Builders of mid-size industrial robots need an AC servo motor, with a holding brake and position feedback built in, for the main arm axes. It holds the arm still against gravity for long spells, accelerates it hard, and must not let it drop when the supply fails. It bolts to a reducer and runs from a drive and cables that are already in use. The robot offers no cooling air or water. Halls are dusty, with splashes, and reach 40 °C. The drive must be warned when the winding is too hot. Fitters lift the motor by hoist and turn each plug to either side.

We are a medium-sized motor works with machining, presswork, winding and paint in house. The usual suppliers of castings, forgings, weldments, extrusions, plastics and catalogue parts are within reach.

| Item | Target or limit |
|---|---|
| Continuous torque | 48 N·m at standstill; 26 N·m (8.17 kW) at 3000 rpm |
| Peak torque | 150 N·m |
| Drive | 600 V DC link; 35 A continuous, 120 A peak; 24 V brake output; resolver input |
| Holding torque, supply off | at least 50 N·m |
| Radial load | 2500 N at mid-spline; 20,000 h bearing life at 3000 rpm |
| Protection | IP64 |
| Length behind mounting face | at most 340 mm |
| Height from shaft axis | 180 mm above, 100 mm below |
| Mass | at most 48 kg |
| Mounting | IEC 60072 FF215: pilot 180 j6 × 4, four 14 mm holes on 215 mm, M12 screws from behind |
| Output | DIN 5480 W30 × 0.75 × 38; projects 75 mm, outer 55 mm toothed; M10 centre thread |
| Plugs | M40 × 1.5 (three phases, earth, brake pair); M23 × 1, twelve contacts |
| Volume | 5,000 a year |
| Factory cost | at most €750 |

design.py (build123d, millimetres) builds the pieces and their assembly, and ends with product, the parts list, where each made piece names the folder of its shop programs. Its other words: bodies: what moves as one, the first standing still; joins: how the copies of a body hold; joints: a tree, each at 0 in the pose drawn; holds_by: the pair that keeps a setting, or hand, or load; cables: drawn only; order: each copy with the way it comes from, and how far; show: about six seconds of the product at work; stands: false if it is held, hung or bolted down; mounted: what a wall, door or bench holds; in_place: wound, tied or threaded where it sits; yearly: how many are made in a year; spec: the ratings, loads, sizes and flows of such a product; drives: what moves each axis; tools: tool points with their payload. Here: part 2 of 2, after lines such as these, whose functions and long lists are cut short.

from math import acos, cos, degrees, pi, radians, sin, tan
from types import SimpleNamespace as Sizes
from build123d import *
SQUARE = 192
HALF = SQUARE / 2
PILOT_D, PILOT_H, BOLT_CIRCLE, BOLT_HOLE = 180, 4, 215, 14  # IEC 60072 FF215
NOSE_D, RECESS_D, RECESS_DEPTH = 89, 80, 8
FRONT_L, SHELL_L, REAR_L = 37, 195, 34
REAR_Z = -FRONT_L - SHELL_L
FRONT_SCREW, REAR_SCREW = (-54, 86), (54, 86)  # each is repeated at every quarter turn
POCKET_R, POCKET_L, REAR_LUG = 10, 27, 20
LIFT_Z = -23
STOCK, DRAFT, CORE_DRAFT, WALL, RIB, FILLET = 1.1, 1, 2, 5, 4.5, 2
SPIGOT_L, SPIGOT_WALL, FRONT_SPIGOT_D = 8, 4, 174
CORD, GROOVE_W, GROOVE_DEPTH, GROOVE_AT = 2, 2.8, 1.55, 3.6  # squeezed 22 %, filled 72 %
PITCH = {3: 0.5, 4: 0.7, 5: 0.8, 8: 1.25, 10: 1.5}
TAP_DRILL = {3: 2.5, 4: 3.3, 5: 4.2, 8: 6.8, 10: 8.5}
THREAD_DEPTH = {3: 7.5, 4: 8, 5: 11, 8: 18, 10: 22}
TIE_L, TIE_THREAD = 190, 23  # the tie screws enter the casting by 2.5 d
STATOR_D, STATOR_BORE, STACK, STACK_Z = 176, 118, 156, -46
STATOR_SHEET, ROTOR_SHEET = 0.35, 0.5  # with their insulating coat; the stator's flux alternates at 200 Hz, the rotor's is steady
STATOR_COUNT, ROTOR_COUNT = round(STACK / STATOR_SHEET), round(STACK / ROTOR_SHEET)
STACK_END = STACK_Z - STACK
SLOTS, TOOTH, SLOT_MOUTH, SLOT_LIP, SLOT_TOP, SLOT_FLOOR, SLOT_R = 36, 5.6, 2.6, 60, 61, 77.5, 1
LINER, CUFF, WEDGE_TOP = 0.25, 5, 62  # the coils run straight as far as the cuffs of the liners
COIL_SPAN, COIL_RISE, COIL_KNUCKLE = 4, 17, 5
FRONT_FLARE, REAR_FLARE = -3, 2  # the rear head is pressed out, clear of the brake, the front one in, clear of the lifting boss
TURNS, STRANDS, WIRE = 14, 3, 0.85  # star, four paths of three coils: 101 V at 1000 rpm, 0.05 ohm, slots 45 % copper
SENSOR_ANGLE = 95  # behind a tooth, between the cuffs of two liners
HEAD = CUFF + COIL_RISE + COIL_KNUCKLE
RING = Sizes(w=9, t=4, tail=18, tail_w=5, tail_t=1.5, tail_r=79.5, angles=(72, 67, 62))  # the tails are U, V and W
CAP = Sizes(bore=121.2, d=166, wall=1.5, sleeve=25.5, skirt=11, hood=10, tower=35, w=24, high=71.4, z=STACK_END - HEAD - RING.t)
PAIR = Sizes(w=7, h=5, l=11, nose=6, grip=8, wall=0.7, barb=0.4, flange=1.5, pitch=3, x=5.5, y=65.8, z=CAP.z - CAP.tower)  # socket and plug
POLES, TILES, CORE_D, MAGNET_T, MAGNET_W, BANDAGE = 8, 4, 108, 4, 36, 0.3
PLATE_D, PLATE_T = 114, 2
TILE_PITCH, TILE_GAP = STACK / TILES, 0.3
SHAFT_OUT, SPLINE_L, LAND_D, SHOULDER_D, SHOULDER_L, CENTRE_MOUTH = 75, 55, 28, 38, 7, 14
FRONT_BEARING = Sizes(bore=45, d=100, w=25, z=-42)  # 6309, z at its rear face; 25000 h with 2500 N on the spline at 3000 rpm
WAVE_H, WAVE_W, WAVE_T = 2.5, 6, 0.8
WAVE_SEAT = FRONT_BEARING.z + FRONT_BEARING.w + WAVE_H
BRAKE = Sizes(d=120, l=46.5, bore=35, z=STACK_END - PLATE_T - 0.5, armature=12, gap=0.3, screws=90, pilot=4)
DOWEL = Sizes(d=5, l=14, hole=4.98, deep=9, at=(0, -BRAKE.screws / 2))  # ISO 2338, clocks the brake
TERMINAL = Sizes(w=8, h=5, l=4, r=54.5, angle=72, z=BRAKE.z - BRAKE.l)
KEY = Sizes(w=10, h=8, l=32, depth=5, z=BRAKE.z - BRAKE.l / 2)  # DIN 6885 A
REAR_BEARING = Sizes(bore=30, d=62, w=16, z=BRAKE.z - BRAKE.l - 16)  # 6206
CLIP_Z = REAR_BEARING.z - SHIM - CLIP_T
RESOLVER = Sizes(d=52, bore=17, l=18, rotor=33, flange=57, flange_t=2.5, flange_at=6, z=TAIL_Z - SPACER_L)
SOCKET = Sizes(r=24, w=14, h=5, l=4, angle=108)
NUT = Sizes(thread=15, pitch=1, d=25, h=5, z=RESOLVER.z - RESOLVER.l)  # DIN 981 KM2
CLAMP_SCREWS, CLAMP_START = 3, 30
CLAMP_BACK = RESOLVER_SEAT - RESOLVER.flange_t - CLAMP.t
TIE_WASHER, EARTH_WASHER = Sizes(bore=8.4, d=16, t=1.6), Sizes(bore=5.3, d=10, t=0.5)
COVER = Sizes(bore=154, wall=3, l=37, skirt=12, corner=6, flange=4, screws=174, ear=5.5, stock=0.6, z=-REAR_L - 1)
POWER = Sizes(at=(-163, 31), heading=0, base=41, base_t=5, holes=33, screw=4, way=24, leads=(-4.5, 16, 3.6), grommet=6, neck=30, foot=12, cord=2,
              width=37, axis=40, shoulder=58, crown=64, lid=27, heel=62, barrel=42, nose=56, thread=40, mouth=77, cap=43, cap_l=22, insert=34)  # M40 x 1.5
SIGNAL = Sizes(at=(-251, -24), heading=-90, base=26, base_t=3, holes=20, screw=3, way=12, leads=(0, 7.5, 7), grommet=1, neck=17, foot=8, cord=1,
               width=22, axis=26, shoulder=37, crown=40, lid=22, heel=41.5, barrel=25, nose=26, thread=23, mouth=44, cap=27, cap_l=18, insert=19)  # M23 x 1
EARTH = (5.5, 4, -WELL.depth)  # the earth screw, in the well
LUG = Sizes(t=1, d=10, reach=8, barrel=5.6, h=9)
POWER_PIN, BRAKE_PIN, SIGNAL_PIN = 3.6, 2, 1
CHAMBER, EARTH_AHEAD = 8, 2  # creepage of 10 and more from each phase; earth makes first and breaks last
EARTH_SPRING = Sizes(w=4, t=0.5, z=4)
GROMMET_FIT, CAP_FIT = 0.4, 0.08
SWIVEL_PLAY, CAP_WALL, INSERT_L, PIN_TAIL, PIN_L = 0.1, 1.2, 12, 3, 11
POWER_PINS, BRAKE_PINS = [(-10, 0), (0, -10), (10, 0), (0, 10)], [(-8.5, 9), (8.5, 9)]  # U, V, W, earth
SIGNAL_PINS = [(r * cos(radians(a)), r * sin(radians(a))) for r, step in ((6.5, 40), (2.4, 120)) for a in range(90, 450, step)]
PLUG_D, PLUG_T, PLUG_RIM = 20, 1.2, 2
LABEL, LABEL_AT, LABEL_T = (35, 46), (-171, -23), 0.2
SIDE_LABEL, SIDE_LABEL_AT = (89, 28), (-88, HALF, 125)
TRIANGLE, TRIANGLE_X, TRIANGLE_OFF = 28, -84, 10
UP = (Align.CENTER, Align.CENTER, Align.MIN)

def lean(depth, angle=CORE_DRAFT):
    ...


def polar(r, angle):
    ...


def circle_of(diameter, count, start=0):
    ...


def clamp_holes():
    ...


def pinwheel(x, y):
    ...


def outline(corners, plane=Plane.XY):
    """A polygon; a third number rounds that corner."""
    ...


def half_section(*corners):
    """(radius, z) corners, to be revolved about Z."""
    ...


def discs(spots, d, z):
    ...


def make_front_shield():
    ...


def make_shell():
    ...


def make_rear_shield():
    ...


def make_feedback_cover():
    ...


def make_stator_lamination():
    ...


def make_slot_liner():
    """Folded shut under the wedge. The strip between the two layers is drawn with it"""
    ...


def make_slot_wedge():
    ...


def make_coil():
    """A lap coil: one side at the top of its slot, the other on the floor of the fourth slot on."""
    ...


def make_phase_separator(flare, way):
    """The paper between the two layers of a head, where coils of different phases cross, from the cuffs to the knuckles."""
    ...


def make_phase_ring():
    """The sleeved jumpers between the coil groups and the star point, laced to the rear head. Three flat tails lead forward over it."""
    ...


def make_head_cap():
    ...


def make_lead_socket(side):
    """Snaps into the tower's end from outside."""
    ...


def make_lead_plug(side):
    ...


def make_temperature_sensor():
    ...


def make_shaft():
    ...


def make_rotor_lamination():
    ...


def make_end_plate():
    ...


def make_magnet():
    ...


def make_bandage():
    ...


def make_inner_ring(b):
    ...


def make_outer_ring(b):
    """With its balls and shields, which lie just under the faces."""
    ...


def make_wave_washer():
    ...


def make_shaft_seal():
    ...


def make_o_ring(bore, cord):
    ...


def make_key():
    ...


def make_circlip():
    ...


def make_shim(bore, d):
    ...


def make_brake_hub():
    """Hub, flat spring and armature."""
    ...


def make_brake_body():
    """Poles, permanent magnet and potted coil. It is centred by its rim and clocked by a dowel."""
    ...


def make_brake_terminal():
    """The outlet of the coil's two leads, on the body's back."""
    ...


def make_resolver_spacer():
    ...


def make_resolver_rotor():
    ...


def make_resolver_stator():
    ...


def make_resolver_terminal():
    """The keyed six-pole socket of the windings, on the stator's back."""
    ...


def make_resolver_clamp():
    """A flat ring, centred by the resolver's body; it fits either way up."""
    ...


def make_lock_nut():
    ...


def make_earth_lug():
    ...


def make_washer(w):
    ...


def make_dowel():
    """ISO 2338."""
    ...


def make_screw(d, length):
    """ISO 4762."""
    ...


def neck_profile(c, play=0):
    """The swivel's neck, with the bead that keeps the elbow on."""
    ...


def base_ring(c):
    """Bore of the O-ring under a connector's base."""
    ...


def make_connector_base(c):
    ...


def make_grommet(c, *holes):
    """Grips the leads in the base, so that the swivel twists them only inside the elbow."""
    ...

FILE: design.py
def make_elbow(c):
    half, barrel = c.width / 2, c.barrel / 2
    along = Plane((0, 0, c.axis), x_dir=(0, 1, 0), z_dir=(1, 0, 0))
    with BuildPart() as elbow:
        # column, with flutes for a driver in its corners
        with BuildSketch(Plane.XY.offset(c.foot)):
            RectangleRounded(c.width, c.width, c.width / 8)
            with GridLocations(c.holes, c.holes, 2, 2):
                Circle(c.screw, mode=Mode.SUBTRACT)
        extrude(amount=c.shoulder - c.foot)
        extrude(outline([(-half, 0), (half, 0), (half, c.shoulder, c.cord + 1), (-half, c.shoulder, c.cord + 1)], Plane.YZ), amount=c.width, both=True, mode=Mode.INTERSECT)
        extrude(discs([(0, 0)], c.width - 0.5, c.base_t + SWIVEL_PLAY), amount=c.foot)
        # barrel, thread and the web under them
        with BuildSketch(along.offset(c.nose)):
            Circle(barrel)
        extrude(amount=c.holes / 2 - c.screw - 0.5 - c.nose)
        with BuildSketch(along.offset(c.nose)):
            Circle(c.thread / 2)
        extrude(amount=c.mouth - c.nose)
        extrude(half_section((half - 1, c.foot), (half + 0.3 * c.width, c.axis - barrel + 2), (half + 0.3 * c.width, c.axis), (half - 1, c.axis)),
                amount=c.width / 4, both=True)
        # crowned lid along the top and down the back
        with BuildPart(mode=Mode.PRIVATE) as lid:
            extrude(half_section((-half - c.cord, c.foot + 2), (0, c.foot + 2), (0, c.axis), (c.nose - 1, c.axis), (c.nose - 1, c.axis + barrel - 2 * c.cord),
                                 (c.lid, c.crown, c.nose - c.lid), (-half - c.cord, c.heel, c.width / 6)), amount=0.29 * c.width, both=True)
            fillet(lid.faces().filter_by(Axis.Y).edges(), c.cord * 0.9)
        add(lid.part)
        # ribs on the barrel's shoulders
        with BuildSketch(along.offset(half + c.screw)):
            RectangleRounded(c.width - 1, c.shoulder - c.axis - c.cord, c.cord + 1, align=(Align.CENTER, Align.MIN))
        extrude(amount=c.nose - half - c.screw - 2)
        # lead way and seat of the insert
        revolve(half_section(*neck_profile(c, SWIVEL_PLAY)), Axis.Z, mode=Mode.SUBTRACT)
        Cylinder(c.neck / 2 - 1, c.axis + c.screw, align=UP, mode=Mode.SUBTRACT)
        with BuildSketch(along.offset(-half / 2)):
            Circle(c.insert / 2 - 1.5)
        extrude(amount=c.mouth, mode=Mode.SUBTRACT)
        with BuildSketch(along.offset(insert_at(c))):
            Circle(c.insert / 2)
        extrude(amount=c.mouth, mode=Mode.SUBTRACT)
    return elbow.part


def insert_at(c):
    return c.nose + 4 - INSERT_L


def make_signal_insert():
    with BuildPart() as insert:
        Cylinder(SIGNAL.insert / 2, INSERT_L, align=UP)
        extrude(discs(SIGNAL_PINS, 1.5 * SIGNAL_PIN, 0), amount=INSERT_L, mode=Mode.SUBTRACT)
    return insert.part


def make_earth_spring():
    """Ties the earth contact to the elbow."""
    with BuildPart() as spring:
        with BuildSketch(Plane.XY.offset(EARTH_SPRING.z)):
            with Locations(POWER_PINS[3]):
                Rectangle(EARTH_SPRING.w, POWER.insert, align=(Align.CENTER, Align.MIN))
                Circle(0.75 * POWER_PIN, mode=Mode.SUBTRACT)
            Circle(POWER.insert / 2, mode=Mode.INTERSECT)
        extrude(amount=EARTH_SPRING.t)
    return spring.part


def make_power_insert():
    """Each crimp lies deep in a chamber of its own; in front, a collar stands round all pins and a sleeve round each brake pin."""
    deep, face = PIN_TAIL + CHAMBER, INSERT_L + PIN_L
    with BuildPart() as insert:
        revolve(half_section((0, -deep), (POWER.insert / 2 - 1.6, -deep), (POWER.insert / 2 - 1.6, 0), (POWER.insert / 2, 0), (POWER.insert / 2, face),
                             (POWER.insert / 2 - 1, face), (POWER.insert / 2 - 1, INSERT_L), (0, INSERT_L)), Axis.Z)
        extrude(discs(BRAKE_PINS, 3 * BRAKE_PIN, INSERT_L), amount=PIN_L)
        extrude(discs(BRAKE_PINS, 2.2 * BRAKE_PIN, INSERT_L), amount=PIN_L, mode=Mode.SUBTRACT)
        for spots, d in ((POWER_PINS, POWER_PIN), (BRAKE_PINS, BRAKE_PIN)):
            extrude(discs(spots, 1.5 * d, INSERT_L), amount=-INSERT_L - deep, mode=Mode.SUBTRACT)
        add(make_earth_spring(), mode=Mode.SUBTRACT)
    return insert.part


def make_pin(d, ahead=0):
    tip = INSERT_L + PIN_L + ahead
    with BuildPart() as pin:
        revolve(half_section((0, -PIN_TAIL), (0.75 * d, -PIN_TAIL), (0.75 * d, INSERT_L), (d / 2, INSERT_L), (d / 2, tip - d / 2), (d / 4, tip), (0, tip)), Axis.Z)
    return pin.part


def make_cap(c):
    """Pushed over the thread; its floor lies on z = 0."""
    r, bore, rim = c.cap / 2, (c.thread - CAP_FIT) / 2, CAP_WALL - c.cap_l
    with BuildPart() as cap:
        revolve(half_section((0, 0), (bore, 0), (bore, rim), (r + 0.7 * c.cord, rim), (r + 0.7 * c.cord, rim + 2), (r + 0.3, rim + 3),
                             (r, CAP_WALL, 1), (0, CAP_WALL)), Axis.Z)
    return cap.part


def make_plug():
    """The head is dished inside its rim; three barbs catch in the M8 thread."""
    stem, barb = TAP_DRILL[8] / 2 - 0.2, (8 + CAP_FIT) / 2
    barbs = [corner for z in (-1.5, -4, -6.5) for corner in ((stem, z), (barb, z), (barb, z - 1.5))]
    with BuildPart() as plug:
        revolve(half_section((0, 0.7 * PLUG_T), (PLUG_D / 2 - PLUG_RIM - 1, 0.7 * PLUG_T), (PLUG_D / 2 - PLUG_RIM, PLUG_T), (PLUG_D / 2, PLUG_T, 0.8),
                             (PLUG_D / 2, 0), (stem, 0), *barbs, (stem, -9), (0, -9)), Axis.Z)
    return plug.part


def blank_label(size):
    with BuildPart() as label:
        with BuildSketch():
            RectangleRounded(*size, FILLET)
        extrude(amount=LABEL_T)
    return label.part


def make_rating_label():
    return blank_label(LABEL)


def make_side_label():
    return blank_label(SIDE_LABEL)


def triangle_corners():
    return [(*polar(TRIANGLE / 2 / cos(radians(30)), a), 1) for a in (0, 120, 240)]


def make_warning_label():
    with BuildPart() as label:
        extrude(outline(triangle_corners()), amount=LABEL_T)
    return label.part


# ---------------------------------------------------------------- places
MOTOR = Plane((0, 0, HALF), x_dir=(0, 1, 0), z_dir=(1, 0, 0)).location
FLIP = Rot(X=180)
STACK_MIDDLE = STACK_Z - STACK / 2
SLOT_ANGLES = [360 * k / SLOTS for k in range(SLOTS)]
EARTH_CRIMP = EARTH[0], EARTH[1] - LUG.reach


def at(z, x=0, y=0):
    return MOTOR * Pos(x, y, z)


def seat(c):
    return Pos(*c.at, SQUARE) * Rot(Z=c.heading)


def mouth(c, x, across=0, up=0):
    return seat(c) * Plane((x, across, c.axis + up), x_dir=(0, 1, 0), z_dir=(1, 0, 0)).location


def base_screws(c):
    return [seat(c) * Pos(x, y, c.base_t) for x, y in pinwheel(c.holes / 2, c.holes / 2)]


if __name__ == "__main__":
    stator_lamination, rotor_lamination = make_stator_lamination(), make_rotor_lamination()
    slot_liner, slot_wedge, coil, tie_washer = make_slot_liner(), make_slot_wedge(), make_coil(), make_washer(TIE_WASHER)
    magnet, end_plate, warning_label = make_magnet(), make_end_plate(), make_warning_label()
    power_pin, brake_pin, signal_pin = make_pin(POWER_PIN), make_pin(BRAKE_PIN), make_pin(SIGNAL_PIN)
    tie_screw, m8x35, m5x25, m4x10, m3x8 = (make_screw(*size) for size in ((8, TIE_L), (8, 35), (5, 25), (4, 10), (3, 8)))
    assembly = Compound(children=[
        at(0) * make_front_shield(),  # Front shield-1
        at(-FRONT_L) * make_shell(),  # Shell-1
        at(REAR_Z) * make_rear_shield(),  # Rear shield-1
        at(REAR_Z + COVER.z) * Rot(Z=45) * make_feedback_cover(),  # Feedback cover-1
        *[at(REAR_Z + POCKET_L, x, y) * FLIP * tie_washer for x, y in pinwheel(*FRONT_SCREW)],  # Tie washer
        *[at(REAR_Z + POCKET_L - TIE_WASHER.t, x, y) * FLIP * tie_screw for x, y in pinwheel(*FRONT_SCREW)],  # Tie screw
        *[at(REAR_Z - REAR_LUG, x, y) * FLIP * m8x35 for x, y in pinwheel(*REAR_SCREW)],  # Shield screw
        *[at(REAR_Z + COVER.z - COVER.flange, x, y) * FLIP * m4x10 for x, y in circle_of(COVER.screws, 4)],  # Cover screw
        at(-FRONT_L - GROOVE_AT) * make_o_ring(FRONT_SPIGOT_D - 2 * CORD, CORD),  # Front O-ring-1
        at(REAR_Z + GROOVE_AT) * make_o_ring(STATOR_D - 2 * CORD, CORD),  # Rear O-ring-1
        at(REAR_Z + COVER.z - GROOVE_AT) * make_o_ring(COVER.bore - 2 * CORD, CORD),  # Cover O-ring-1
        *[at(STACK_Z + (k - STATOR_COUNT) * STATOR_SHEET) * stator_lamination for k in range(STATOR_COUNT)],  # Stator lamination
        *[at(STACK_MIDDLE) * Rot(Z=a) * slot_liner for a in SLOT_ANGLES],  # Slot liner
        *[at(STACK_MIDDLE) * Rot(Z=a) * slot_wedge for a in SLOT_ANGLES],  # Slot wedge
        *[at(STACK_MIDDLE) * Rot(Z=a) * coil for a in SLOT_ANGLES],  # Stator coil
        at(STACK_Z + CUFF) * make_phase_separator(FRONT_FLARE, 1),  # Front phase separator-1
        at(STACK_END - CUFF) * make_phase_separator(REAR_FLARE, -1),  # Rear phase separator-1
        at(STACK_END - HEAD) * make_phase_ring(),  # Phase ring-1
        at(CAP.z) * make_head_cap(),  # Head cap-1
        at(PAIR.z, PAIR.x, PAIR.y) * make_lead_socket(1),  # Brake socket-1
        at(PAIR.z, PAIR.x, PAIR.y) * make_lead_plug(1),  # Brake plug-1
        at(PAIR.z, -PAIR.x, PAIR.y) * make_lead_socket(-1),  # Sensor socket-1
        at(PAIR.z, -PAIR.x, PAIR.y) * make_lead_plug(-1),  # Sensor plug-1
        at(STACK_END - 0.5) * Rot(Z=SENSOR_ANGLE) * Pos(SLOT_FLOOR, 0) * make_temperature_sensor(),  # Temperature sensor-1
        at(0) * make_shaft(),  # Shaft-1
        *[at(z) * end_plate for z in (STACK_Z, STACK_END - PLATE_T)],  # End plate
        *[at(STACK_END + k * ROTOR_SHEET) * rotor_lamination for k in range(ROTOR_COUNT)],  # Rotor lamination
        *[at(STACK_END + (k + 0.5) * TILE_PITCH) * Rot(Z=360 * p / POLES) * magnet for k in range(TILES) for p in range(POLES)],  # Rotor magnet
        at(STACK_END) * make_bandage(),  # Bandage-1
        at(FRONT_BEARING.z) * make_inner_ring(FRONT_BEARING),  # Front bearing inner-1
        at(FRONT_BEARING.z) * make_outer_ring(FRONT_BEARING),  # Front bearing outer-1
        at(REAR_BEARING.z) * make_inner_ring(REAR_BEARING),  # Rear bearing inner-1
        at(REAR_BEARING.z) * make_outer_ring(REAR_BEARING),  # Rear bearing outer-1
        at(WAVE_SEAT - WAVE_H) * make_wave_washer(),  # Wave washer-1
        at(-RECESS_DEPTH) * make_shaft_seal(),  # Shaft seal-1
        at(REAR_BEARING.z) * make_shim(50, REAR_BEARING.d),  # Housing shim-1
        at(REAR_BEARING.z) * make_shim(REAR_BEARING.bore, 42),  # Shaft shim-1
        at(CLIP_Z) * make_circlip(),  # Circlip-1
        at(KEY.z, 0, BRAKE.bore / 2 - KEY.depth) * make_key(),  # Key-1
        at(BRAKE.z) * make_brake_hub(),  # Brake hub-1
        at(BRAKE.z) * make_brake_body(),  # Brake body-1
        at(TERMINAL.z) * Rot(Z=TERMINAL.angle) * Pos(TERMINAL.r, 0) * make_brake_terminal(),  # Brake terminal-1
        at(TERMINAL.z - DOWEL.deep, *DOWEL.at) * make_dowel(),  # Brake dowel-1
        *[at(REAR_Z - REAR_L, x, y) * FLIP * m5x25 for x, y in circle_of(BRAKE.screws, 4, 45)],  # Brake screw
        at(RESOLVER.z) * make_resolver_spacer(),  # Resolver spacer-1
        at(RESOLVER.z) * make_resolver_rotor(),  # Resolver rotor-1
        at(RESOLVER.z) * make_resolver_stator(),  # Resolver stator-1
        at(NUT.z) * Rot(Z=SOCKET.angle) * make_resolver_terminal(),  # Resolver terminal-1
        at(NUT.z) * make_lock_nut(),  # Lock nut-1
        at(REAR_Z + CLAMP_BACK) * make_resolver_clamp(),  # Resolver clamp-1
        *[at(REAR_Z + CLAMP_BACK, x, y) * FLIP * m3x8 for x, y in clamp_holes()],  # Clamp screw
        seat(POWER) * Pos(*EARTH) * Rot(Z=-90) * make_earth_lug(),  # Earth lug-1
        seat(POWER) * Pos(*EARTH) * Pos(Z=LUG.t) * make_washer(EARTH_WASHER),  # Earth washer-1
        seat(POWER) * Pos(*EARTH) * Pos(Z=LUG.t + EARTH_WASHER.t) * make_screw(5, 10),  # Earth screw-1
        seat(POWER) * make_connector_base(POWER),  # Power base-1
        seat(POWER) * make_elbow(POWER),  # Power elbow-1
        seat(POWER) * Pos(Z=POWER.grommet) * make_grommet(POWER, EARTH_CRIMP),  # Power grommet-1
        seat(POWER) * Pos(Z=0.375 * POWER.cord) * make_o_ring(base_ring(POWER), POWER.cord),  # Power O-ring-1
        *[place * m4x10 for place in base_screws(POWER)],  # Power screw
        mouth(POWER, insert_at(POWER)) * make_power_insert(),  # Power insert-1
        mouth(POWER, insert_at(POWER)) * make_earth_spring(),  # Earth spring-1
        *[mouth(POWER, insert_at(POWER), *spot) * power_pin for spot in POWER_PINS[:3]],  # Power contact
        mouth(POWER, insert_at(POWER), *POWER_PINS[3]) * make_pin(POWER_PIN, EARTH_AHEAD),  # Earth contact-1
        *[mouth(POWER, insert_at(POWER), *spot) * brake_pin for spot in BRAKE_PINS],  # Brake contact
        mouth(POWER, POWER.mouth) * make_cap(POWER),  # Power cap-1
        seat(SIGNAL) * make_connector_base(SIGNAL),  # Signal base-1
        seat(SIGNAL) * make_elbow(SIGNAL),  # Signal elbow-1
        seat(SIGNAL) * Pos(Z=SIGNAL.grommet) * make_grommet(SIGNAL),  # Signal grommet-1
        seat(SIGNAL) * Pos(Z=0.375 * SIGNAL.cord) * make_o_ring(base_ring(SIGNAL), SIGNAL.cord),  # Signal O-ring-1
        *[place * m3x8 for place in base_screws(SIGNAL)],  # Signal screw
        mouth(SIGNAL, insert_at(SIGNAL)) * make_signal_insert(),  # Signal insert-1
        *[mouth(SIGNAL, insert_at(SIGNAL), *spot) * signal_pin for spot in SIGNAL_PINS],  # Signal contact
        mouth(SIGNAL, SIGNAL.mouth) * make_cap(SIGNAL),  # Signal cap-1
        Pos(LIFT_Z, 0, SQUARE - lean(LIFT_Z + PLUG_D / 2 - STOCK, DRAFT)) * make_plug(),  # Thread plug-1
        Pos(*LABEL_AT, SQUARE) * make_rating_label(),  # Rating label-1
        Pos(*SIDE_LABEL_AT) * Rot(X=-90) * make_side_label(),  # Side label-1
        Pos(TRIANGLE_X, -TRIANGLE_OFF, SQUARE) * warning_label,  # Warning label-1
        Pos(TRIANGLE_X, -HALF, HALF + TRIANGLE_OFF) * Rot(X=90) * warning_label,  # Warning label-2
        Pos(TRIANGLE_X, HALF, HALF - TRIANGLE_OFF) * Rot(X=-90) * warning_label,  # Warning label-3
    ])


# ---------------------------------------------------------------- leads
FORE, AFT, ABOVE, BELOW = [1, 0, 0], [-1, 0, 0], [0, 0, 1], [0, 0, -1]
CHANNEL_R, PAST_HEAD_R, PLUG_BACK = STATOR_D / 2 + 2.2, CAP.d / 2 - CAP.wall - 1.2, PAIR.z - PAIR.flange - PAIR.grip
PHASE_WAYS, BRAKE_WAYS, THROUGH_WINDOW = (-1.8, 1.8, 5.4), (-4.5, -6.3), (-22, 58)


def spot(z, x, y):
    return [z, x, HALF + y]


def outward(angle):
    return [0, *polar(1, angle)]


def over(x, r):
    """The place at x on the upper half of a circle."""
    return x, (r * r - x * x) ** 0.5


def pole(side, k):
    return side * (PAIR.x + (0.5 - k) * PAIR.pitch)


def from_contact(c, body, pin, x, y):
    """From a contact's crimp, round the elbow and down through the base at (x, y) from its middle."""
    back = [*polar(-1, c.heading), 0]
    tail = insert_at(c) - PIN_TAIL
    stations = [(tail, 1), (tail - CHAMBER - 1, 1), (c.width / 2 + 2, 0.7)] if c is POWER else [(tail, 1), (c.width / 2 - 3, 0.7)]
    return [*[[body, list(mouth(c, along, k * pin[0], k * pin[1]).position), back] for along, k in stations],
            ["frame", [c.at[0] + x, c.at[1] + y, SQUARE + c.foot], BELOW]]


def over_stator(pin, across):
    """A power lead through the well and along the shell's channel to the end of the stack."""
    (x, y), z = over(POWER.at[1] + across, CHANNEL_R), POWER.at[0] + POWER.leads[0]
    return [*from_contact(POWER, "power elbow", pin, POWER.leads[0], across), ["frame", spot(z, x, y + 12), BELOW],
            ["frame", spot(z - 12, x, y), AFT], ["frame", spot(STACK_END + 2, x, y), AFT]]


def phase_lead(k):
    """It ends on its tail of the phase ring, ahead of the cap's skirt and of the rear shield's spigot."""
    angle = RING.angles[k]
    return [*over_stator(POWER_PINS[k], PHASE_WAYS[k]),
            ["frame", spot(CAP.z + RING.tail - 2, *polar(RING.tail_r + RING.tail_t, angle)), [-1, *polar(-0.8, angle)]]]


def earth_lead():
    x, y = EARTH_CRIMP
    return [*from_contact(POWER, "power elbow", POWER_PINS[3], x, y), ["frame", [POWER.at[0] + x, POWER.at[1] + y, SQUARE + EARTH[2] + LUG.h], BELOW]]


def through_cap(x):
    """Under the cap's skirt, through its hood and along its tower to a socket."""
    _, y = over(x, PAST_HEAD_R)
    return [["frame", spot(CAP.z + CAP.skirt + 1, x, y), AFT], ["frame", spot(CAP.z + 2, x, y), AFT], ["frame", spot(CAP.z - 5, x, (y + PAIR.y) / 2), BELOW],
            ["frame", spot(CAP.z - 12, x, PAIR.y), AFT], ["frame", spot(PAIR.z + PAIR.l, x, PAIR.y), AFT]]


def into_plug(x0, y0, x):
    """A loop in the feedback room, long enough to pull the plug, from (x0, y0) to the pole at x."""
    return [["frame", spot(PLUG_BACK, x0, y0), AFT], ["frame", spot(PLUG_BACK - 9, (x0 + x) / 2, (y0 + PAIR.y) / 2), [0, x - x0, PAIR.y - y0]],
            ["frame", spot(PLUG_BACK, x, PAIR.y), FORE]]


def brake_lead(k):
    return [*over_stator(BRAKE_PINS[k], BRAKE_WAYS[k]), *through_cap(pole(1, k))]


def brake_tail(k):
    x, y = polar(TERMINAL.r, TERMINAL.angle + 3 * k - 1.5)
    return [["frame", spot(TERMINAL.z - TERMINAL.l, x, y), AFT], *into_plug(x, y, pole(1, k))]


def sensor_tail(k):
    angle = SENSOR_ANGLE + 1 - 2 * k
    return [["frame", spot(STACK_END - CUFF / 2, *polar(SLOT_FLOOR, angle)), outward(angle)], ["frame", spot(STACK_END - 8, *polar(83, angle)), AFT],
            *through_cap(pole(-1, k))]


def to_window(k):
    """A signal lead down the shield's lead way and out through the window just under it."""
    dz, dx = circle_of(6, 8)[k]
    x, y = THROUGH_WINDOW[0] + dx, THROUGH_WINDOW[1] - dz
    return x, y, [*from_contact(SIGNAL, "signal elbow", SIGNAL_PINS[k], dz, dx), ["frame", spot(SIGNAL.at[0] + dz, SIGNAL.at[1] + dx, 76), BELOW],
                  ["frame", spot(REAR_Z - REAR_L + 2, x, y), AFT]]


def resolver_lead(k):
    (x, y, lead), level, inward = to_window(k), NUT.z - SOCKET.l / 2, outward(SOCKET.angle + 180)
    bend, end = (list((at(level) * Rot(Z=SOCKET.angle) * Pos(r, 2 * k - 5)).position) for r in (SOCKET.r + 20, SOCKET.r))
    return [*lead, ["frame", spot(level + 16, x, y), AFT], ["frame", bend, inward], ["frame", end, inward]]


def sensor_lead(k):
    x, y, lead = to_window(6 + k)
    return [*lead, *into_plug(x, y, pole(-1, k))]


# ---------------------------------------------------------------- product
def copies(name, count):
    return [f"{name}-{k + 1}" for k in range(count)]


def put(names, way, travel):
    return {"put": [names] if isinstance(names, str) else names, "from": way, "travel": travel}


def stacked(sheets):
    first, *rest = sheets
    return [{"put": [first]}, *[put(sheet, FORE, 5) for sheet in rest]]


def bonded(sheets):
    return [[a, b, "glue"] for a, b in zip(sheets, sheets[1:])]


def bought(name, material, finish, grams, **more):
    return {"bought": name, "material": material, "finish": finish, "grams": grams, **more}


def thread(d, start, end, male=False, pitch=None):
    return {"male": male, "d": d, "pitch": pitch or PITCH[d], "from": list(start), "to": list(end)}


def tapped(d, spots, z, way=1):
    return [thread(d, (x, y, z), (x, y, z + way * THREAD_DEPTH[d])) for x, y in spots]


STATOR_SHEETS, ROTOR_SHEETS = copies("Stator lamination", STATOR_COUNT), copies("Rotor lamination", ROTOR_COUNT)
POWER_CONTACTS = [*copies("Power contact", 3), "Earth contact-1", *copies("Brake contact", 2)]
BLACK = "#29292d paint"
BRAKE_UNIT = "permanent-magnet holding brake 60 Nm, 24 V 25 W, 120 x 46.5, bore 35"
RESOLVER_UNIT = "hollow-shaft resolver size 21, 8 poles, 7 V 10 kHz, bore 17"
POWER_UNIT = "angled rotatable power connector M40 with friction swivel, 630 V 55 A"
INSERT_UNIT = "contact insert M40, 3 + earth + 2, 630 V, with earth spring"
SIGNAL_UNIT = "angled rotatable signal connector M23 with friction swivel, 12 poles"
# Clearance C3: the m5 seats and the warm shaft widen the inner rings
FRONT_UNIT = "deep-groove ball bearing 6309-2Z/C3, 45 x 100 x 25, polyurea grease"
REAR_UNIT = "deep-groove ball bearing 6206-2Z/C3, 30 x 62 x 16, polyurea grease"

product = {
    "name": "AC servo motor",
    "yearly": 5000,
    "pieces": {
        # The front shield's whole flange face, with pilot and dish, is masked and stays bright
        # All joint faces, the seats of both connectors and the earth screw's well are masked too, so that every housing is earthed
        "Front shield": {"folder": "front_shield", "material": "aluminium A356", "finish": BLACK, "inside": "#8a847c aluminium"},
        "Shell": {"folder": "shell", "material": "aluminium 6063-T6", "finish": BLACK},
        "Rear shield": {"folder": "rear_shield", "material": "aluminium A356", "finish": BLACK},
        "Feedback cover": {"folder": "feedback_cover", "material": "aluminium A380", "finish": BLACK},
        "Shaft": {"folder": "shaft", "material": "alloy steel 42CrMo4", "finish": "steel"},
        "Stator lamination": {"folder": "stator_lamination", "material": "electrical steel M270-35A", "finish": "steel"},
        "Rotor lamination": {"folder": "rotor_lamination", "material": "electrical steel M400-50A", "finish": "steel"},
        "End plate": {"folder": "end_plate", "material": "stainless steel 304", "finish": "stainless steel"},
        "Resolver spacer": {"folder": "resolver_spacer", "material": "stainless steel 303", "finish": "stainless steel"},
        "Resolver clamp": {"folder": "resolver_clamp", "material": "structural steel S355", "finish": "zinc steel"},
        "Slot wedge": {"folder": "slot_wedge", "material": "PPS-GF40", "finish": "#d9c9a0 plastic"},
        "Head cap": {"folder": "head_cap", "material": "PPS-GF40", "finish": "#8a6a3c plastic"},
        "Rating label": {"folder": "rating_label", "material": "PET", "finish": "#c8c8c0 plastic"},
        "Side label": {"folder": "side_label", "material": "PET", "finish": "#c8c8c0 plastic"},
        "Warning label": {"folder": "warning_label", "material": "PET", "finish": "#e8b016 plastic"},
        "Slot liner": bought("creased aramid paper slot liner 0.25, class F", "card", "#efe6c8 plastic", 1.8),
        "Front phase separator": bought("aramid paper strip 0.25 x 17, class F", "card", "#efe6c8 plastic", 1.7, flexible=True),
        "Rear phase separator": bought("aramid paper strip 0.25 x 17, class F, creped", "card", "#efe6c8 plastic", 1.8, flexible=True),
        "Stator coil": bought(f"enamelled copper winding wire, class F, {TURNS} turns of {STRANDS} strands of {WIRE}", "copper", "copper", 110),
        "Phase ring": bought("sleeved copper jumper wire 4 mm2, class F", "copper", "#d8b060 plastic", 90),
        "Temperature sensor": bought("temperature sensor KTY84-130, bead and leads in two PTFE sleeves, reinforced insulation 6 kV", "glass", "white plastic", 1),
        "Brake socket": bought("panel socket, 2 poles, key A, 5 A 150 C", "PPS-GF40", "white plastic", 0.7),
        "Brake plug": bought("latching plug, 2 poles, key A, 5 A 150 C", "PPS-GF40", "white plastic", 0.7),
        "Sensor socket": bought("panel socket, 2 poles, key B, 5 A 150 C", "PPS-GF40", "black plastic", 0.7),
        "Sensor plug": bought("latching plug, 2 poles, key B, 5 A 150 C", "PPS-GF40", "black plastic", 0.7),
        "Rotor magnet": bought("NdFeB arc magnet N38UH, 36 x 38.7 x 4, coated", "steel", "chrome", 43),
        "Bandage": bought("glass-fibre banding tape with epoxy", "fabric", "#b9a468 plastic", 32),
        "Front bearing inner": bought(FRONT_UNIT, "bearing steel 100Cr6", "steel", 240),
        "Front bearing outer": bought(FRONT_UNIT, "bearing steel 100Cr6", "steel", 600),
        "Rear bearing inner": bought(REAR_UNIT, "bearing steel 100Cr6", "steel", 60),
        "Rear bearing outer": bought(REAR_UNIT, "bearing steel 100Cr6", "steel", 140),
        "Wave washer": bought("wave spring washer 99 x 87 x 0.8 for ball bearings, free height 6.5, 300 N at 2.5", "spring steel", "blackened steel", 11, flexible=True),
        "Housing shim": bought("shim ring DIN 988 50 x 62 x 0.5", "steel", "steel", 4),
        "Shaft shim": bought("shim ring DIN 988 30 x 42 x 0.5", "steel", "steel", 2.6),
        "Circlip": bought("circlip DIN 471 30 x 1.5", "spring steel", "blackened steel", 3.3, flexible=True),
        "Shaft seal": bought("rotary shaft seal DIN 3760 AS 45 x 72 x 7, FKM", "rubber FKM", "black rubber", 30),
        "Key": bought("parallel key DIN 6885 A 10 x 8 x 32", "steel C45", "steel", 19),
        "Brake hub": bought(BRAKE_UNIT, "steel", "steel", 700),
        "Brake body": bought(BRAKE_UNIT, "steel", "zinc steel", 2000, threads=tapped(5, circle_of(BRAKE.screws, 4, 45), -BRAKE.l)),
        "Brake terminal": bought(BRAKE_UNIT, "PA6-GF30 V0", "white plastic", 0.3),
        "Resolver rotor": bought(RESOLVER_UNIT, "steel", "copper", 70),
        "Resolver stator": bought(RESOLVER_UNIT, "steel", "stainless steel", 160),
        "Resolver terminal": bought(RESOLVER_UNIT, "PA6-GF30 V0", "white plastic", 0.5),
        "Lock nut": bought("slotted lock nut DIN 981 KM2, M15 x 1, with locking patch", "steel", "steel", 10,
                           threads=[thread(NUT.thread, (0, 0, 0), (0, 0, -NUT.h), pitch=NUT.pitch)]),
        "Earth lug": bought("angled ring terminal M5 for 4 mm2, earth", "copper", "zinc steel", 3),
        "Power base": bought(POWER_UNIT, "zinc", BLACK, 55),
        "Power elbow": bought(POWER_UNIT, "zinc", BLACK, 340),
        "Power insert": bought(INSERT_UNIT, "PA6-GF30 V0", "#d06a1c plastic", 24),
        "Earth spring": bought(INSERT_UNIT, "phosphor bronze", "brass", 0.1),
        "Earth contact": bought("leading earth crimp pin terminal 3.6 for 4 mm2", "brass C360", "brass", 4),
        "Power contact": bought("crimp pin terminal 3.6 for 4 mm2", "brass C360", "brass", 4),
        "Brake contact": bought("crimp pin terminal 2.0", "brass C360", "brass", 1.2),
        "Power grommet": bought("strain relief grommet 24 x 5", "silicone", "black rubber", 2),
        "Power cap": bought("protective cap for M40", "LDPE", "#303034 plastic", 7),
        "Signal base": bought(SIGNAL_UNIT, "zinc", BLACK, 16),
        "Signal elbow": bought(SIGNAL_UNIT, "zinc", BLACK, 80),
        "Signal insert": bought("contact insert M23, 12 poles", "PA6-GF30 V0", "#3c8c4c plastic", 4),
        "Signal contact": bought("crimp pin terminal 1.0", "brass C360", "brass", 0.3),
        "Signal grommet": bought("strain relief grommet 12 x 3", "silicone", "black rubber", 0.3),
        "Signal cap": bought("protective cap for M23", "LDPE", "#303034 plastic", 3),
        "Thread plug": bought("push-in plug for M8 threads, head 20", "PA6", "#c82420 plastic", 0.8),
        "Front O-ring": {"bought": f"ORING {FRONT_SPIGOT_D - 2 * CORD}x{CORD}", "material": "rubber FKM"},
        "Rear O-ring": {"bought": f"ORING {STATOR_D - 2 * CORD}x{CORD}", "material": "rubber FKM"},
        "Cover O-ring": {"bought": f"ORING {COVER.bore - 2 * CORD}x{CORD}", "material": "rubber FKM"},
        "Power O-ring": {"bought": f"ORING {base_ring(POWER)}x{POWER.cord}", "material": "rubber FKM"},
        "Signal O-ring": {"bought": f"ORING {base_ring(SIGNAL)}x{SIGNAL.cord}", "material": "rubber FKM"},
        "Brake dowel": {"bought": f"ISO2338 {DOWEL.d}x{DOWEL.l}", "finish": "stainless steel"},
        "Tie washer": {"bought": "ISO7089 M8", "finish": "blackened steel"},
        # Every screw but the earth screw is set with thread-locking compound
        "Tie screw": {"bought": f"ISO4762 M8x{TIE_L}", "finish": "blackened steel"},
        "Shield screw": {"bought": "ISO4762 M8x35", "finish": "blackened steel"},
        "Cover screw": {"bought": "ISO4762 M4x10", "finish": "blackened steel"},
        "Power screw": {"bought": "ISO4762 M4x10", "finish": "blackened steel"},
        "Signal screw": {"bought": "ISO4762 M3x8", "finish": "blackened steel"},
        "Brake screw": {"bought": "ISO4762 M5x25"},
        "Clamp screw": {"bought": "ISO4762 M3x8"},
        "Earth screw": {"bought": "ISO4762 M5x10", "finish": "zinc steel"},
        "Earth washer": {"bought": "DIN137 M5", "finish": "zinc steel"},
    },
    "bodies": {
        "frame": ["Front shield-1"],
        "rotor": ["Shaft-1", *copies("End plate", 2), *ROTOR_SHEETS, *copies("Rotor magnet", POLES * TILES), "Bandage-1",
                  "Front bearing inner-1", "Rear bearing inner-1", "Shaft shim-1", "Circlip-1", "Key-1", "Brake hub-1",
                  "Resolver spacer-1", "Resolver rotor-1", "Lock nut-1"],
        "power elbow": ["Power elbow-1", "Power insert-1", "Earth spring-1", *POWER_CONTACTS, "Power cap-1"],
        "signal elbow": ["Signal elbow-1", "Signal insert-1", *copies("Signal contact", 12), "Signal cap-1"],
    },
    "joins": [
        # bonding varnish between the coated sheets; the end plates are bonded with the magnets
        *bonded(STATOR_SHEETS), *bonded(["End plate-2", *ROTOR_SHEETS, "End plate-1"]),
        # the stator is shrunk into the shell with a class H epoxy on its flats, cured at 150 C, and the front bearing goes on warm
        *[[sheet, "Shell-1", "press"] for sheet in STATOR_SHEETS], ["Brake dowel-1", "Rear shield-1", "press"],
        *[[piece, "Shaft-1", "press"] for piece in (*ROTOR_SHEETS, *copies("End plate", 2), "Front bearing inner-1", "Rear bearing inner-1")],
        # impregnating resin
        *[[liner, "Stator lamination-1", "glue"] for liner in copies("Slot liner", SLOTS)],
        *[[wedge, liner, "glue"] for wedge, liner in zip(copies("Slot wedge", SLOTS), copies("Slot liner", SLOTS))],
        *[[f"Stator coil-{k + 1}", f"Slot liner-{(k + COIL_SPAN // 2) % SLOTS + 1}", "glue"] for k in range(SLOTS)],
        ["Temperature sensor-1", f"Slot liner-{SENSOR_ANGLE * SLOTS // 360 + 1}", "glue"], ["Head cap-1", "Phase ring-1", "glue"],
        # the coils' tails are hard-soldered to the jumpers, which are then sleeved and laced on with both heads
        *[["Phase ring-1", coil, "solder"] for coil in copies("Stator coil", SLOTS)],
        # epoxy
        *[[f"Rotor magnet-{k + 1}", f"Rotor lamination-{int((k // POLES + 0.5) * ROTOR_COUNT / TILES) + 1}", "glue"] for k in range(POLES * TILES)],
        *[["Bandage-1", tile, "glue"] for tile in copies("Rotor magnet", POLES * TILES)],
        ["Shaft seal-1", "Front shield-1", "press"], ["Thread plug-1", "Front shield-1", "press"],
        *[[f"{kind} socket-1", "Head cap-1", "snap"] for kind in ("Brake", "Sensor")],
        # inserts, contacts and plugs latch as sold, and the caps' ribs catch in the threads
        *[[f"{kind} {piece}-1", f"{kind} elbow-1", "press"] for kind in ("Power", "Signal") for piece in ("insert", "cap")],
        *[[f"{kind} grommet-1", f"{kind} base-1", "press"] for kind in ("Power", "Signal")],
        *[[pin, "Power insert-1", "press"] for pin in POWER_CONTACTS],
        *[[f"{kind} plug-1", f"{kind} socket-1", "press"] for kind in ("Brake", "Sensor")],
        *[[pin, "Signal insert-1", "press"] for pin in copies("Signal contact", 12)],
        *[[label, "Shell-1", "glue"] for label in ("Rating label-1", "Side label-1", *copies("Warning label", 3))],
    ],
    "joints": [
        {"name": "shaft", "type": "hinge", "on": "frame", "moves": "rotor", "at": spot(0, 0, 0), "axis": FORE},
        {"name": "power swivel", "type": "hinge", "on": "frame", "moves": "power elbow", "at": [*POWER.at, SQUARE + POWER.foot], "axis": ABOVE,
         "range": [-110, 160], "holds_by": ["Power base-1", "Power elbow-1"]},
        {"name": "signal swivel", "type": "hinge", "on": "frame", "moves": "signal elbow", "at": [*SIGNAL.at, SQUARE + SIGNAL.foot], "axis": ABOVE,
         "range": [-225, 45], "holds_by": ["Signal base-1", "Signal elbow-1"]},
    ],
    # 1.55 N m/A when warm: 31 A give the standstill torque, 109 A the peak, with the teeth saturated.
    # All coils and magnets drive, and the continuous torque falls from 48 N m at rest to 26 at 3000 rpm
    "drives": [{"joint": "shaft", "by": ["Stator coil-1", "Rotor magnet-1"], "rated": 48, "peak": 150, "speed": 18000, "brake": True}],
    "tools": [{"on": "Shaft-1", "at": spot(SHAFT_OUT, 0, 0), "payload_kg": 0}],
    # Every rail comes from the drive in its cabinet, which also holds the fuses, the overload trip and the stop circuit.
    #   600 V DC link, inverter: U, V, W, 18 A rated, 31 A at standstill, 109 A for seconds; three 4 mm2 PTFE leads, power contacts 1 to 3 to the phase ring
    #   protective earth: 4 mm2, earth contact to the earth lug on the shell, and through the earth spring to the elbow
    #   24 V 1.04 A, brake output: two sleeved 0.75 mm2 leads, brake contacts to the brake socket; brake plug to the brake terminal
    #   7 V 10 kHz 50 mA, resolver input: excitation, sine and cosine pairs, signal contacts 1 to 6 to the resolver terminal
    #   2 mA, temperature input: signal contacts 7 and 8 to the sensor plug; two double-sleeved leads from the sensor socket to the KTY84
    # No lead ties the rear shield to the shell: both plugs part in the feedback room.
    "cables": [
        *[{"d": 3.6, "finish": f"{colour} plastic", "through": phase_lead(k)} for k, colour in enumerate(("brown", "black", "grey"))],
        {"d": 3.6, "finish": "green plastic", "through": earth_lead()},
        *[{"d": 1.8, "finish": f"{colour} plastic", "through": lead(k)} for lead in (brake_lead, brake_tail) for k, colour in enumerate(("red", "blue"))],
        *[{"d": 1, "finish": f"{colour} plastic", "through": resolver_lead(k)} for k, colour in enumerate(("white", "brown", "red", "black", "yellow", "blue"))],
        *[{"d": d, "finish": "white plastic", "through": lead(k)} for lead, d in ((sensor_lead, 1), (sensor_tail, 1.6)) for k in range(2)],
    ],
    "order": [
        {"group": "stator", "steps": [
            *stacked(STATOR_SHEETS),
            put(copies("Slot liner", SLOTS), AFT, STACK + 10),
            *[{"put": [coil], "in_place": "wound"} for coil in copies("Stator coil", SLOTS)],  # wound on formers and fed in through the slots' mouths
            *[{"put": [f"{end} phase separator-1"], "in_place": "threaded"} for end in ("Front", "Rear")],
            put(copies("Slot wedge", SLOTS), AFT, STACK + HEAD + 10),
            put("Phase ring-1", AFT, 20),
            put("Temperature sensor-1", outward(SENSOR_ANGLE), 25)]},
        {"group": "cap", "steps": [{"put": ["Head cap-1"]}, put(["Brake socket-1", "Sensor socket-1"], AFT, 15)]},
        *[{"group": f"{kind} connector", "steps": [{"put": [f"{kind} base-1", f"{kind} elbow-1"]}, put(f"{kind} grommet-1", BELOW, 15)]} for kind in ("Power", "Signal")],
        {"group": "power contacts", "steps": [{"put": ["Power insert-1", "Earth spring-1"]}, put(POWER_CONTACTS, AFT, 40)]},
        {"group": "signal contacts", "steps": [{"put": ["Signal insert-1"]}, put(copies("Signal contact", 12), [0, 1, 0], 30)]},
        # the housing is wired and tested while both its ends are open
        {"group": "housing", "steps": [
            {"put": ["Shell-1"]}, put("@stator", AFT, SHELL_L + HEAD), put("@cap", AFT, 30),
            put("Earth lug-1", ABOVE, 10), put("Earth washer-1", ABOVE, 10), put("Earth screw-1", ABOVE, 20),
            put("Power O-ring-1", ABOVE, 5), put("@Power connector", ABOVE, 10),
            # each elbow is swivelled until a flute lies over the screw, which then goes straight down
            *[{"put": [f"Power screw-{k + 1}"], "path": [[0, 0, 12.5], [0, 30 * side, 0]]} for k, side in enumerate((1, 1, -1, -1))],
            put("@power contacts", FORE, 45)]},
        {"group": "core", "steps": stacked(ROTOR_SHEETS)},
        # the signal leads are laid through the window, and the brake is set on its pilot and dowel, while the shield lies open
        {"group": "rear", "steps": [
            {"put": ["Rear shield-1"]}, put("Rear O-ring-1", FORE, 10), put("Cover O-ring-1", AFT, 20),
            put("Signal O-ring-1", ABOVE, 5), put("@Signal connector", ABOVE, 10),
            *[{"put": [f"Signal screw-{k + 1}"], "path": [[0, 0, 8.5], [20 * side, 0, 0]]} for k, side in enumerate((1, 1, -1, -1))],
            put("@signal contacts", [0, -1, 0], 35),
            put("Brake dowel-1", FORE, 40), put("Housing shim-1", FORE, 50), put(["Rear bearing inner-1", "Rear bearing outer-1"], FORE, 50),
            put(["Brake hub-1", "Brake body-1", "Brake terminal-1"], FORE, 35), put(copies("Brake screw", 4), AFT, 50)]},

        {"group": "runner", "steps": [
            {"put": ["Shaft-1"]}, put("End plate-1", AFT, 260), put("@core", AFT, 260), put("End plate-2", AFT, 110),
            *[put(f"Rotor magnet-{k + 1}", outward(360 * k / POLES), 15) for k in range(POLES * TILES)],
            {"put": ["Bandage-1"], "in_place": "wound"},
            put("Key-1", ABOVE, 50), put(["Front bearing inner-1", "Front bearing outer-1"], FORE, 120),
            # a sleeve through the resolver's seat presses on the inner ring
            put("@rear", AFT, 105), put("Shaft shim-1", AFT, 40), put("Circlip-1", AFT, 40)]},
        {"put": ["Front shield-1"]}, put("Front O-ring-1", AFT, 10), put("Wave washer-1", AFT, 35),
        put("@housing", AFT, 35), put(copies("Tie washer", 4), AFT, 35), put(copies("Tie screw", 4), AFT, TIE_L + 35),
        # the shield's window passes over the cap's tower, and the plugs go in from behind
        put("@runner", AFT, 350), put(copies("Shield screw", 4), AFT, 55), put(["Brake plug-1", "Sensor plug-1"], AFT, 15),
        put("Shaft seal-1", FORE, 95),
        put("Resolver spacer-1", AFT, 35), put(["Resolver rotor-1", "Resolver stator-1", "Resolver terminal-1"], AFT, 30), put("Lock nut-1", AFT, 10),
        # with the brake released, direct current from U to V holds the magnets; the resolver's stator is turned to electrical zero, then clamped
        put("Resolver clamp-1", AFT, 20), put(copies("Clamp screw", CLAMP_SCREWS), AFT, 25),
        put("Feedback cover-1", AFT, 40), put(copies("Cover screw", 4), AFT, 50),
        put("Power cap-1", FORE, 25), put("Signal cap-1", [0, -1, 0], 20),
        put(["Thread plug-1", "Rating label-1", "Warning label-1"], ABOVE, 12), put("Warning label-2", [0, -1, 0], 10),
        put(["Warning label-3", "Side label-1"], [0, 1, 0], 10),
    ],
    "show": [
        {"move": {"power swivel": -90, "signal swivel": -140}, "seconds": 1},
        {"move": {"shaft": 90}, "seconds": 0.6}, {"move": {"shaft": -90}, "seconds": 0.8},
        {"move": {"shaft": 720}, "seconds": 2.6, "steady": True},
        {"move": {"power swivel": 0, "signal swivel": 0}, "seconds": 1},
    ],
    # It lies on its lower flat in store, and is bolted to the driven machine by its flange at work
    "stands": False,
    "mounted": ["Front shield-1"],
    "spec": {"grams": 41500, "volts": 600, "watts": 8170, "ip": 64, "mates": [["Front shield-1", f"PCD {BOLT_CIRCLE}"]],
             "loads": [{"joint": "shaft", "newton_metres": 150}, {"on": "Shaft-1", "newtons": 2500, "way": BELOW, "at": spot(SHAFT_OUT - SPLINE_L / 2, 0, 0)}]},
}
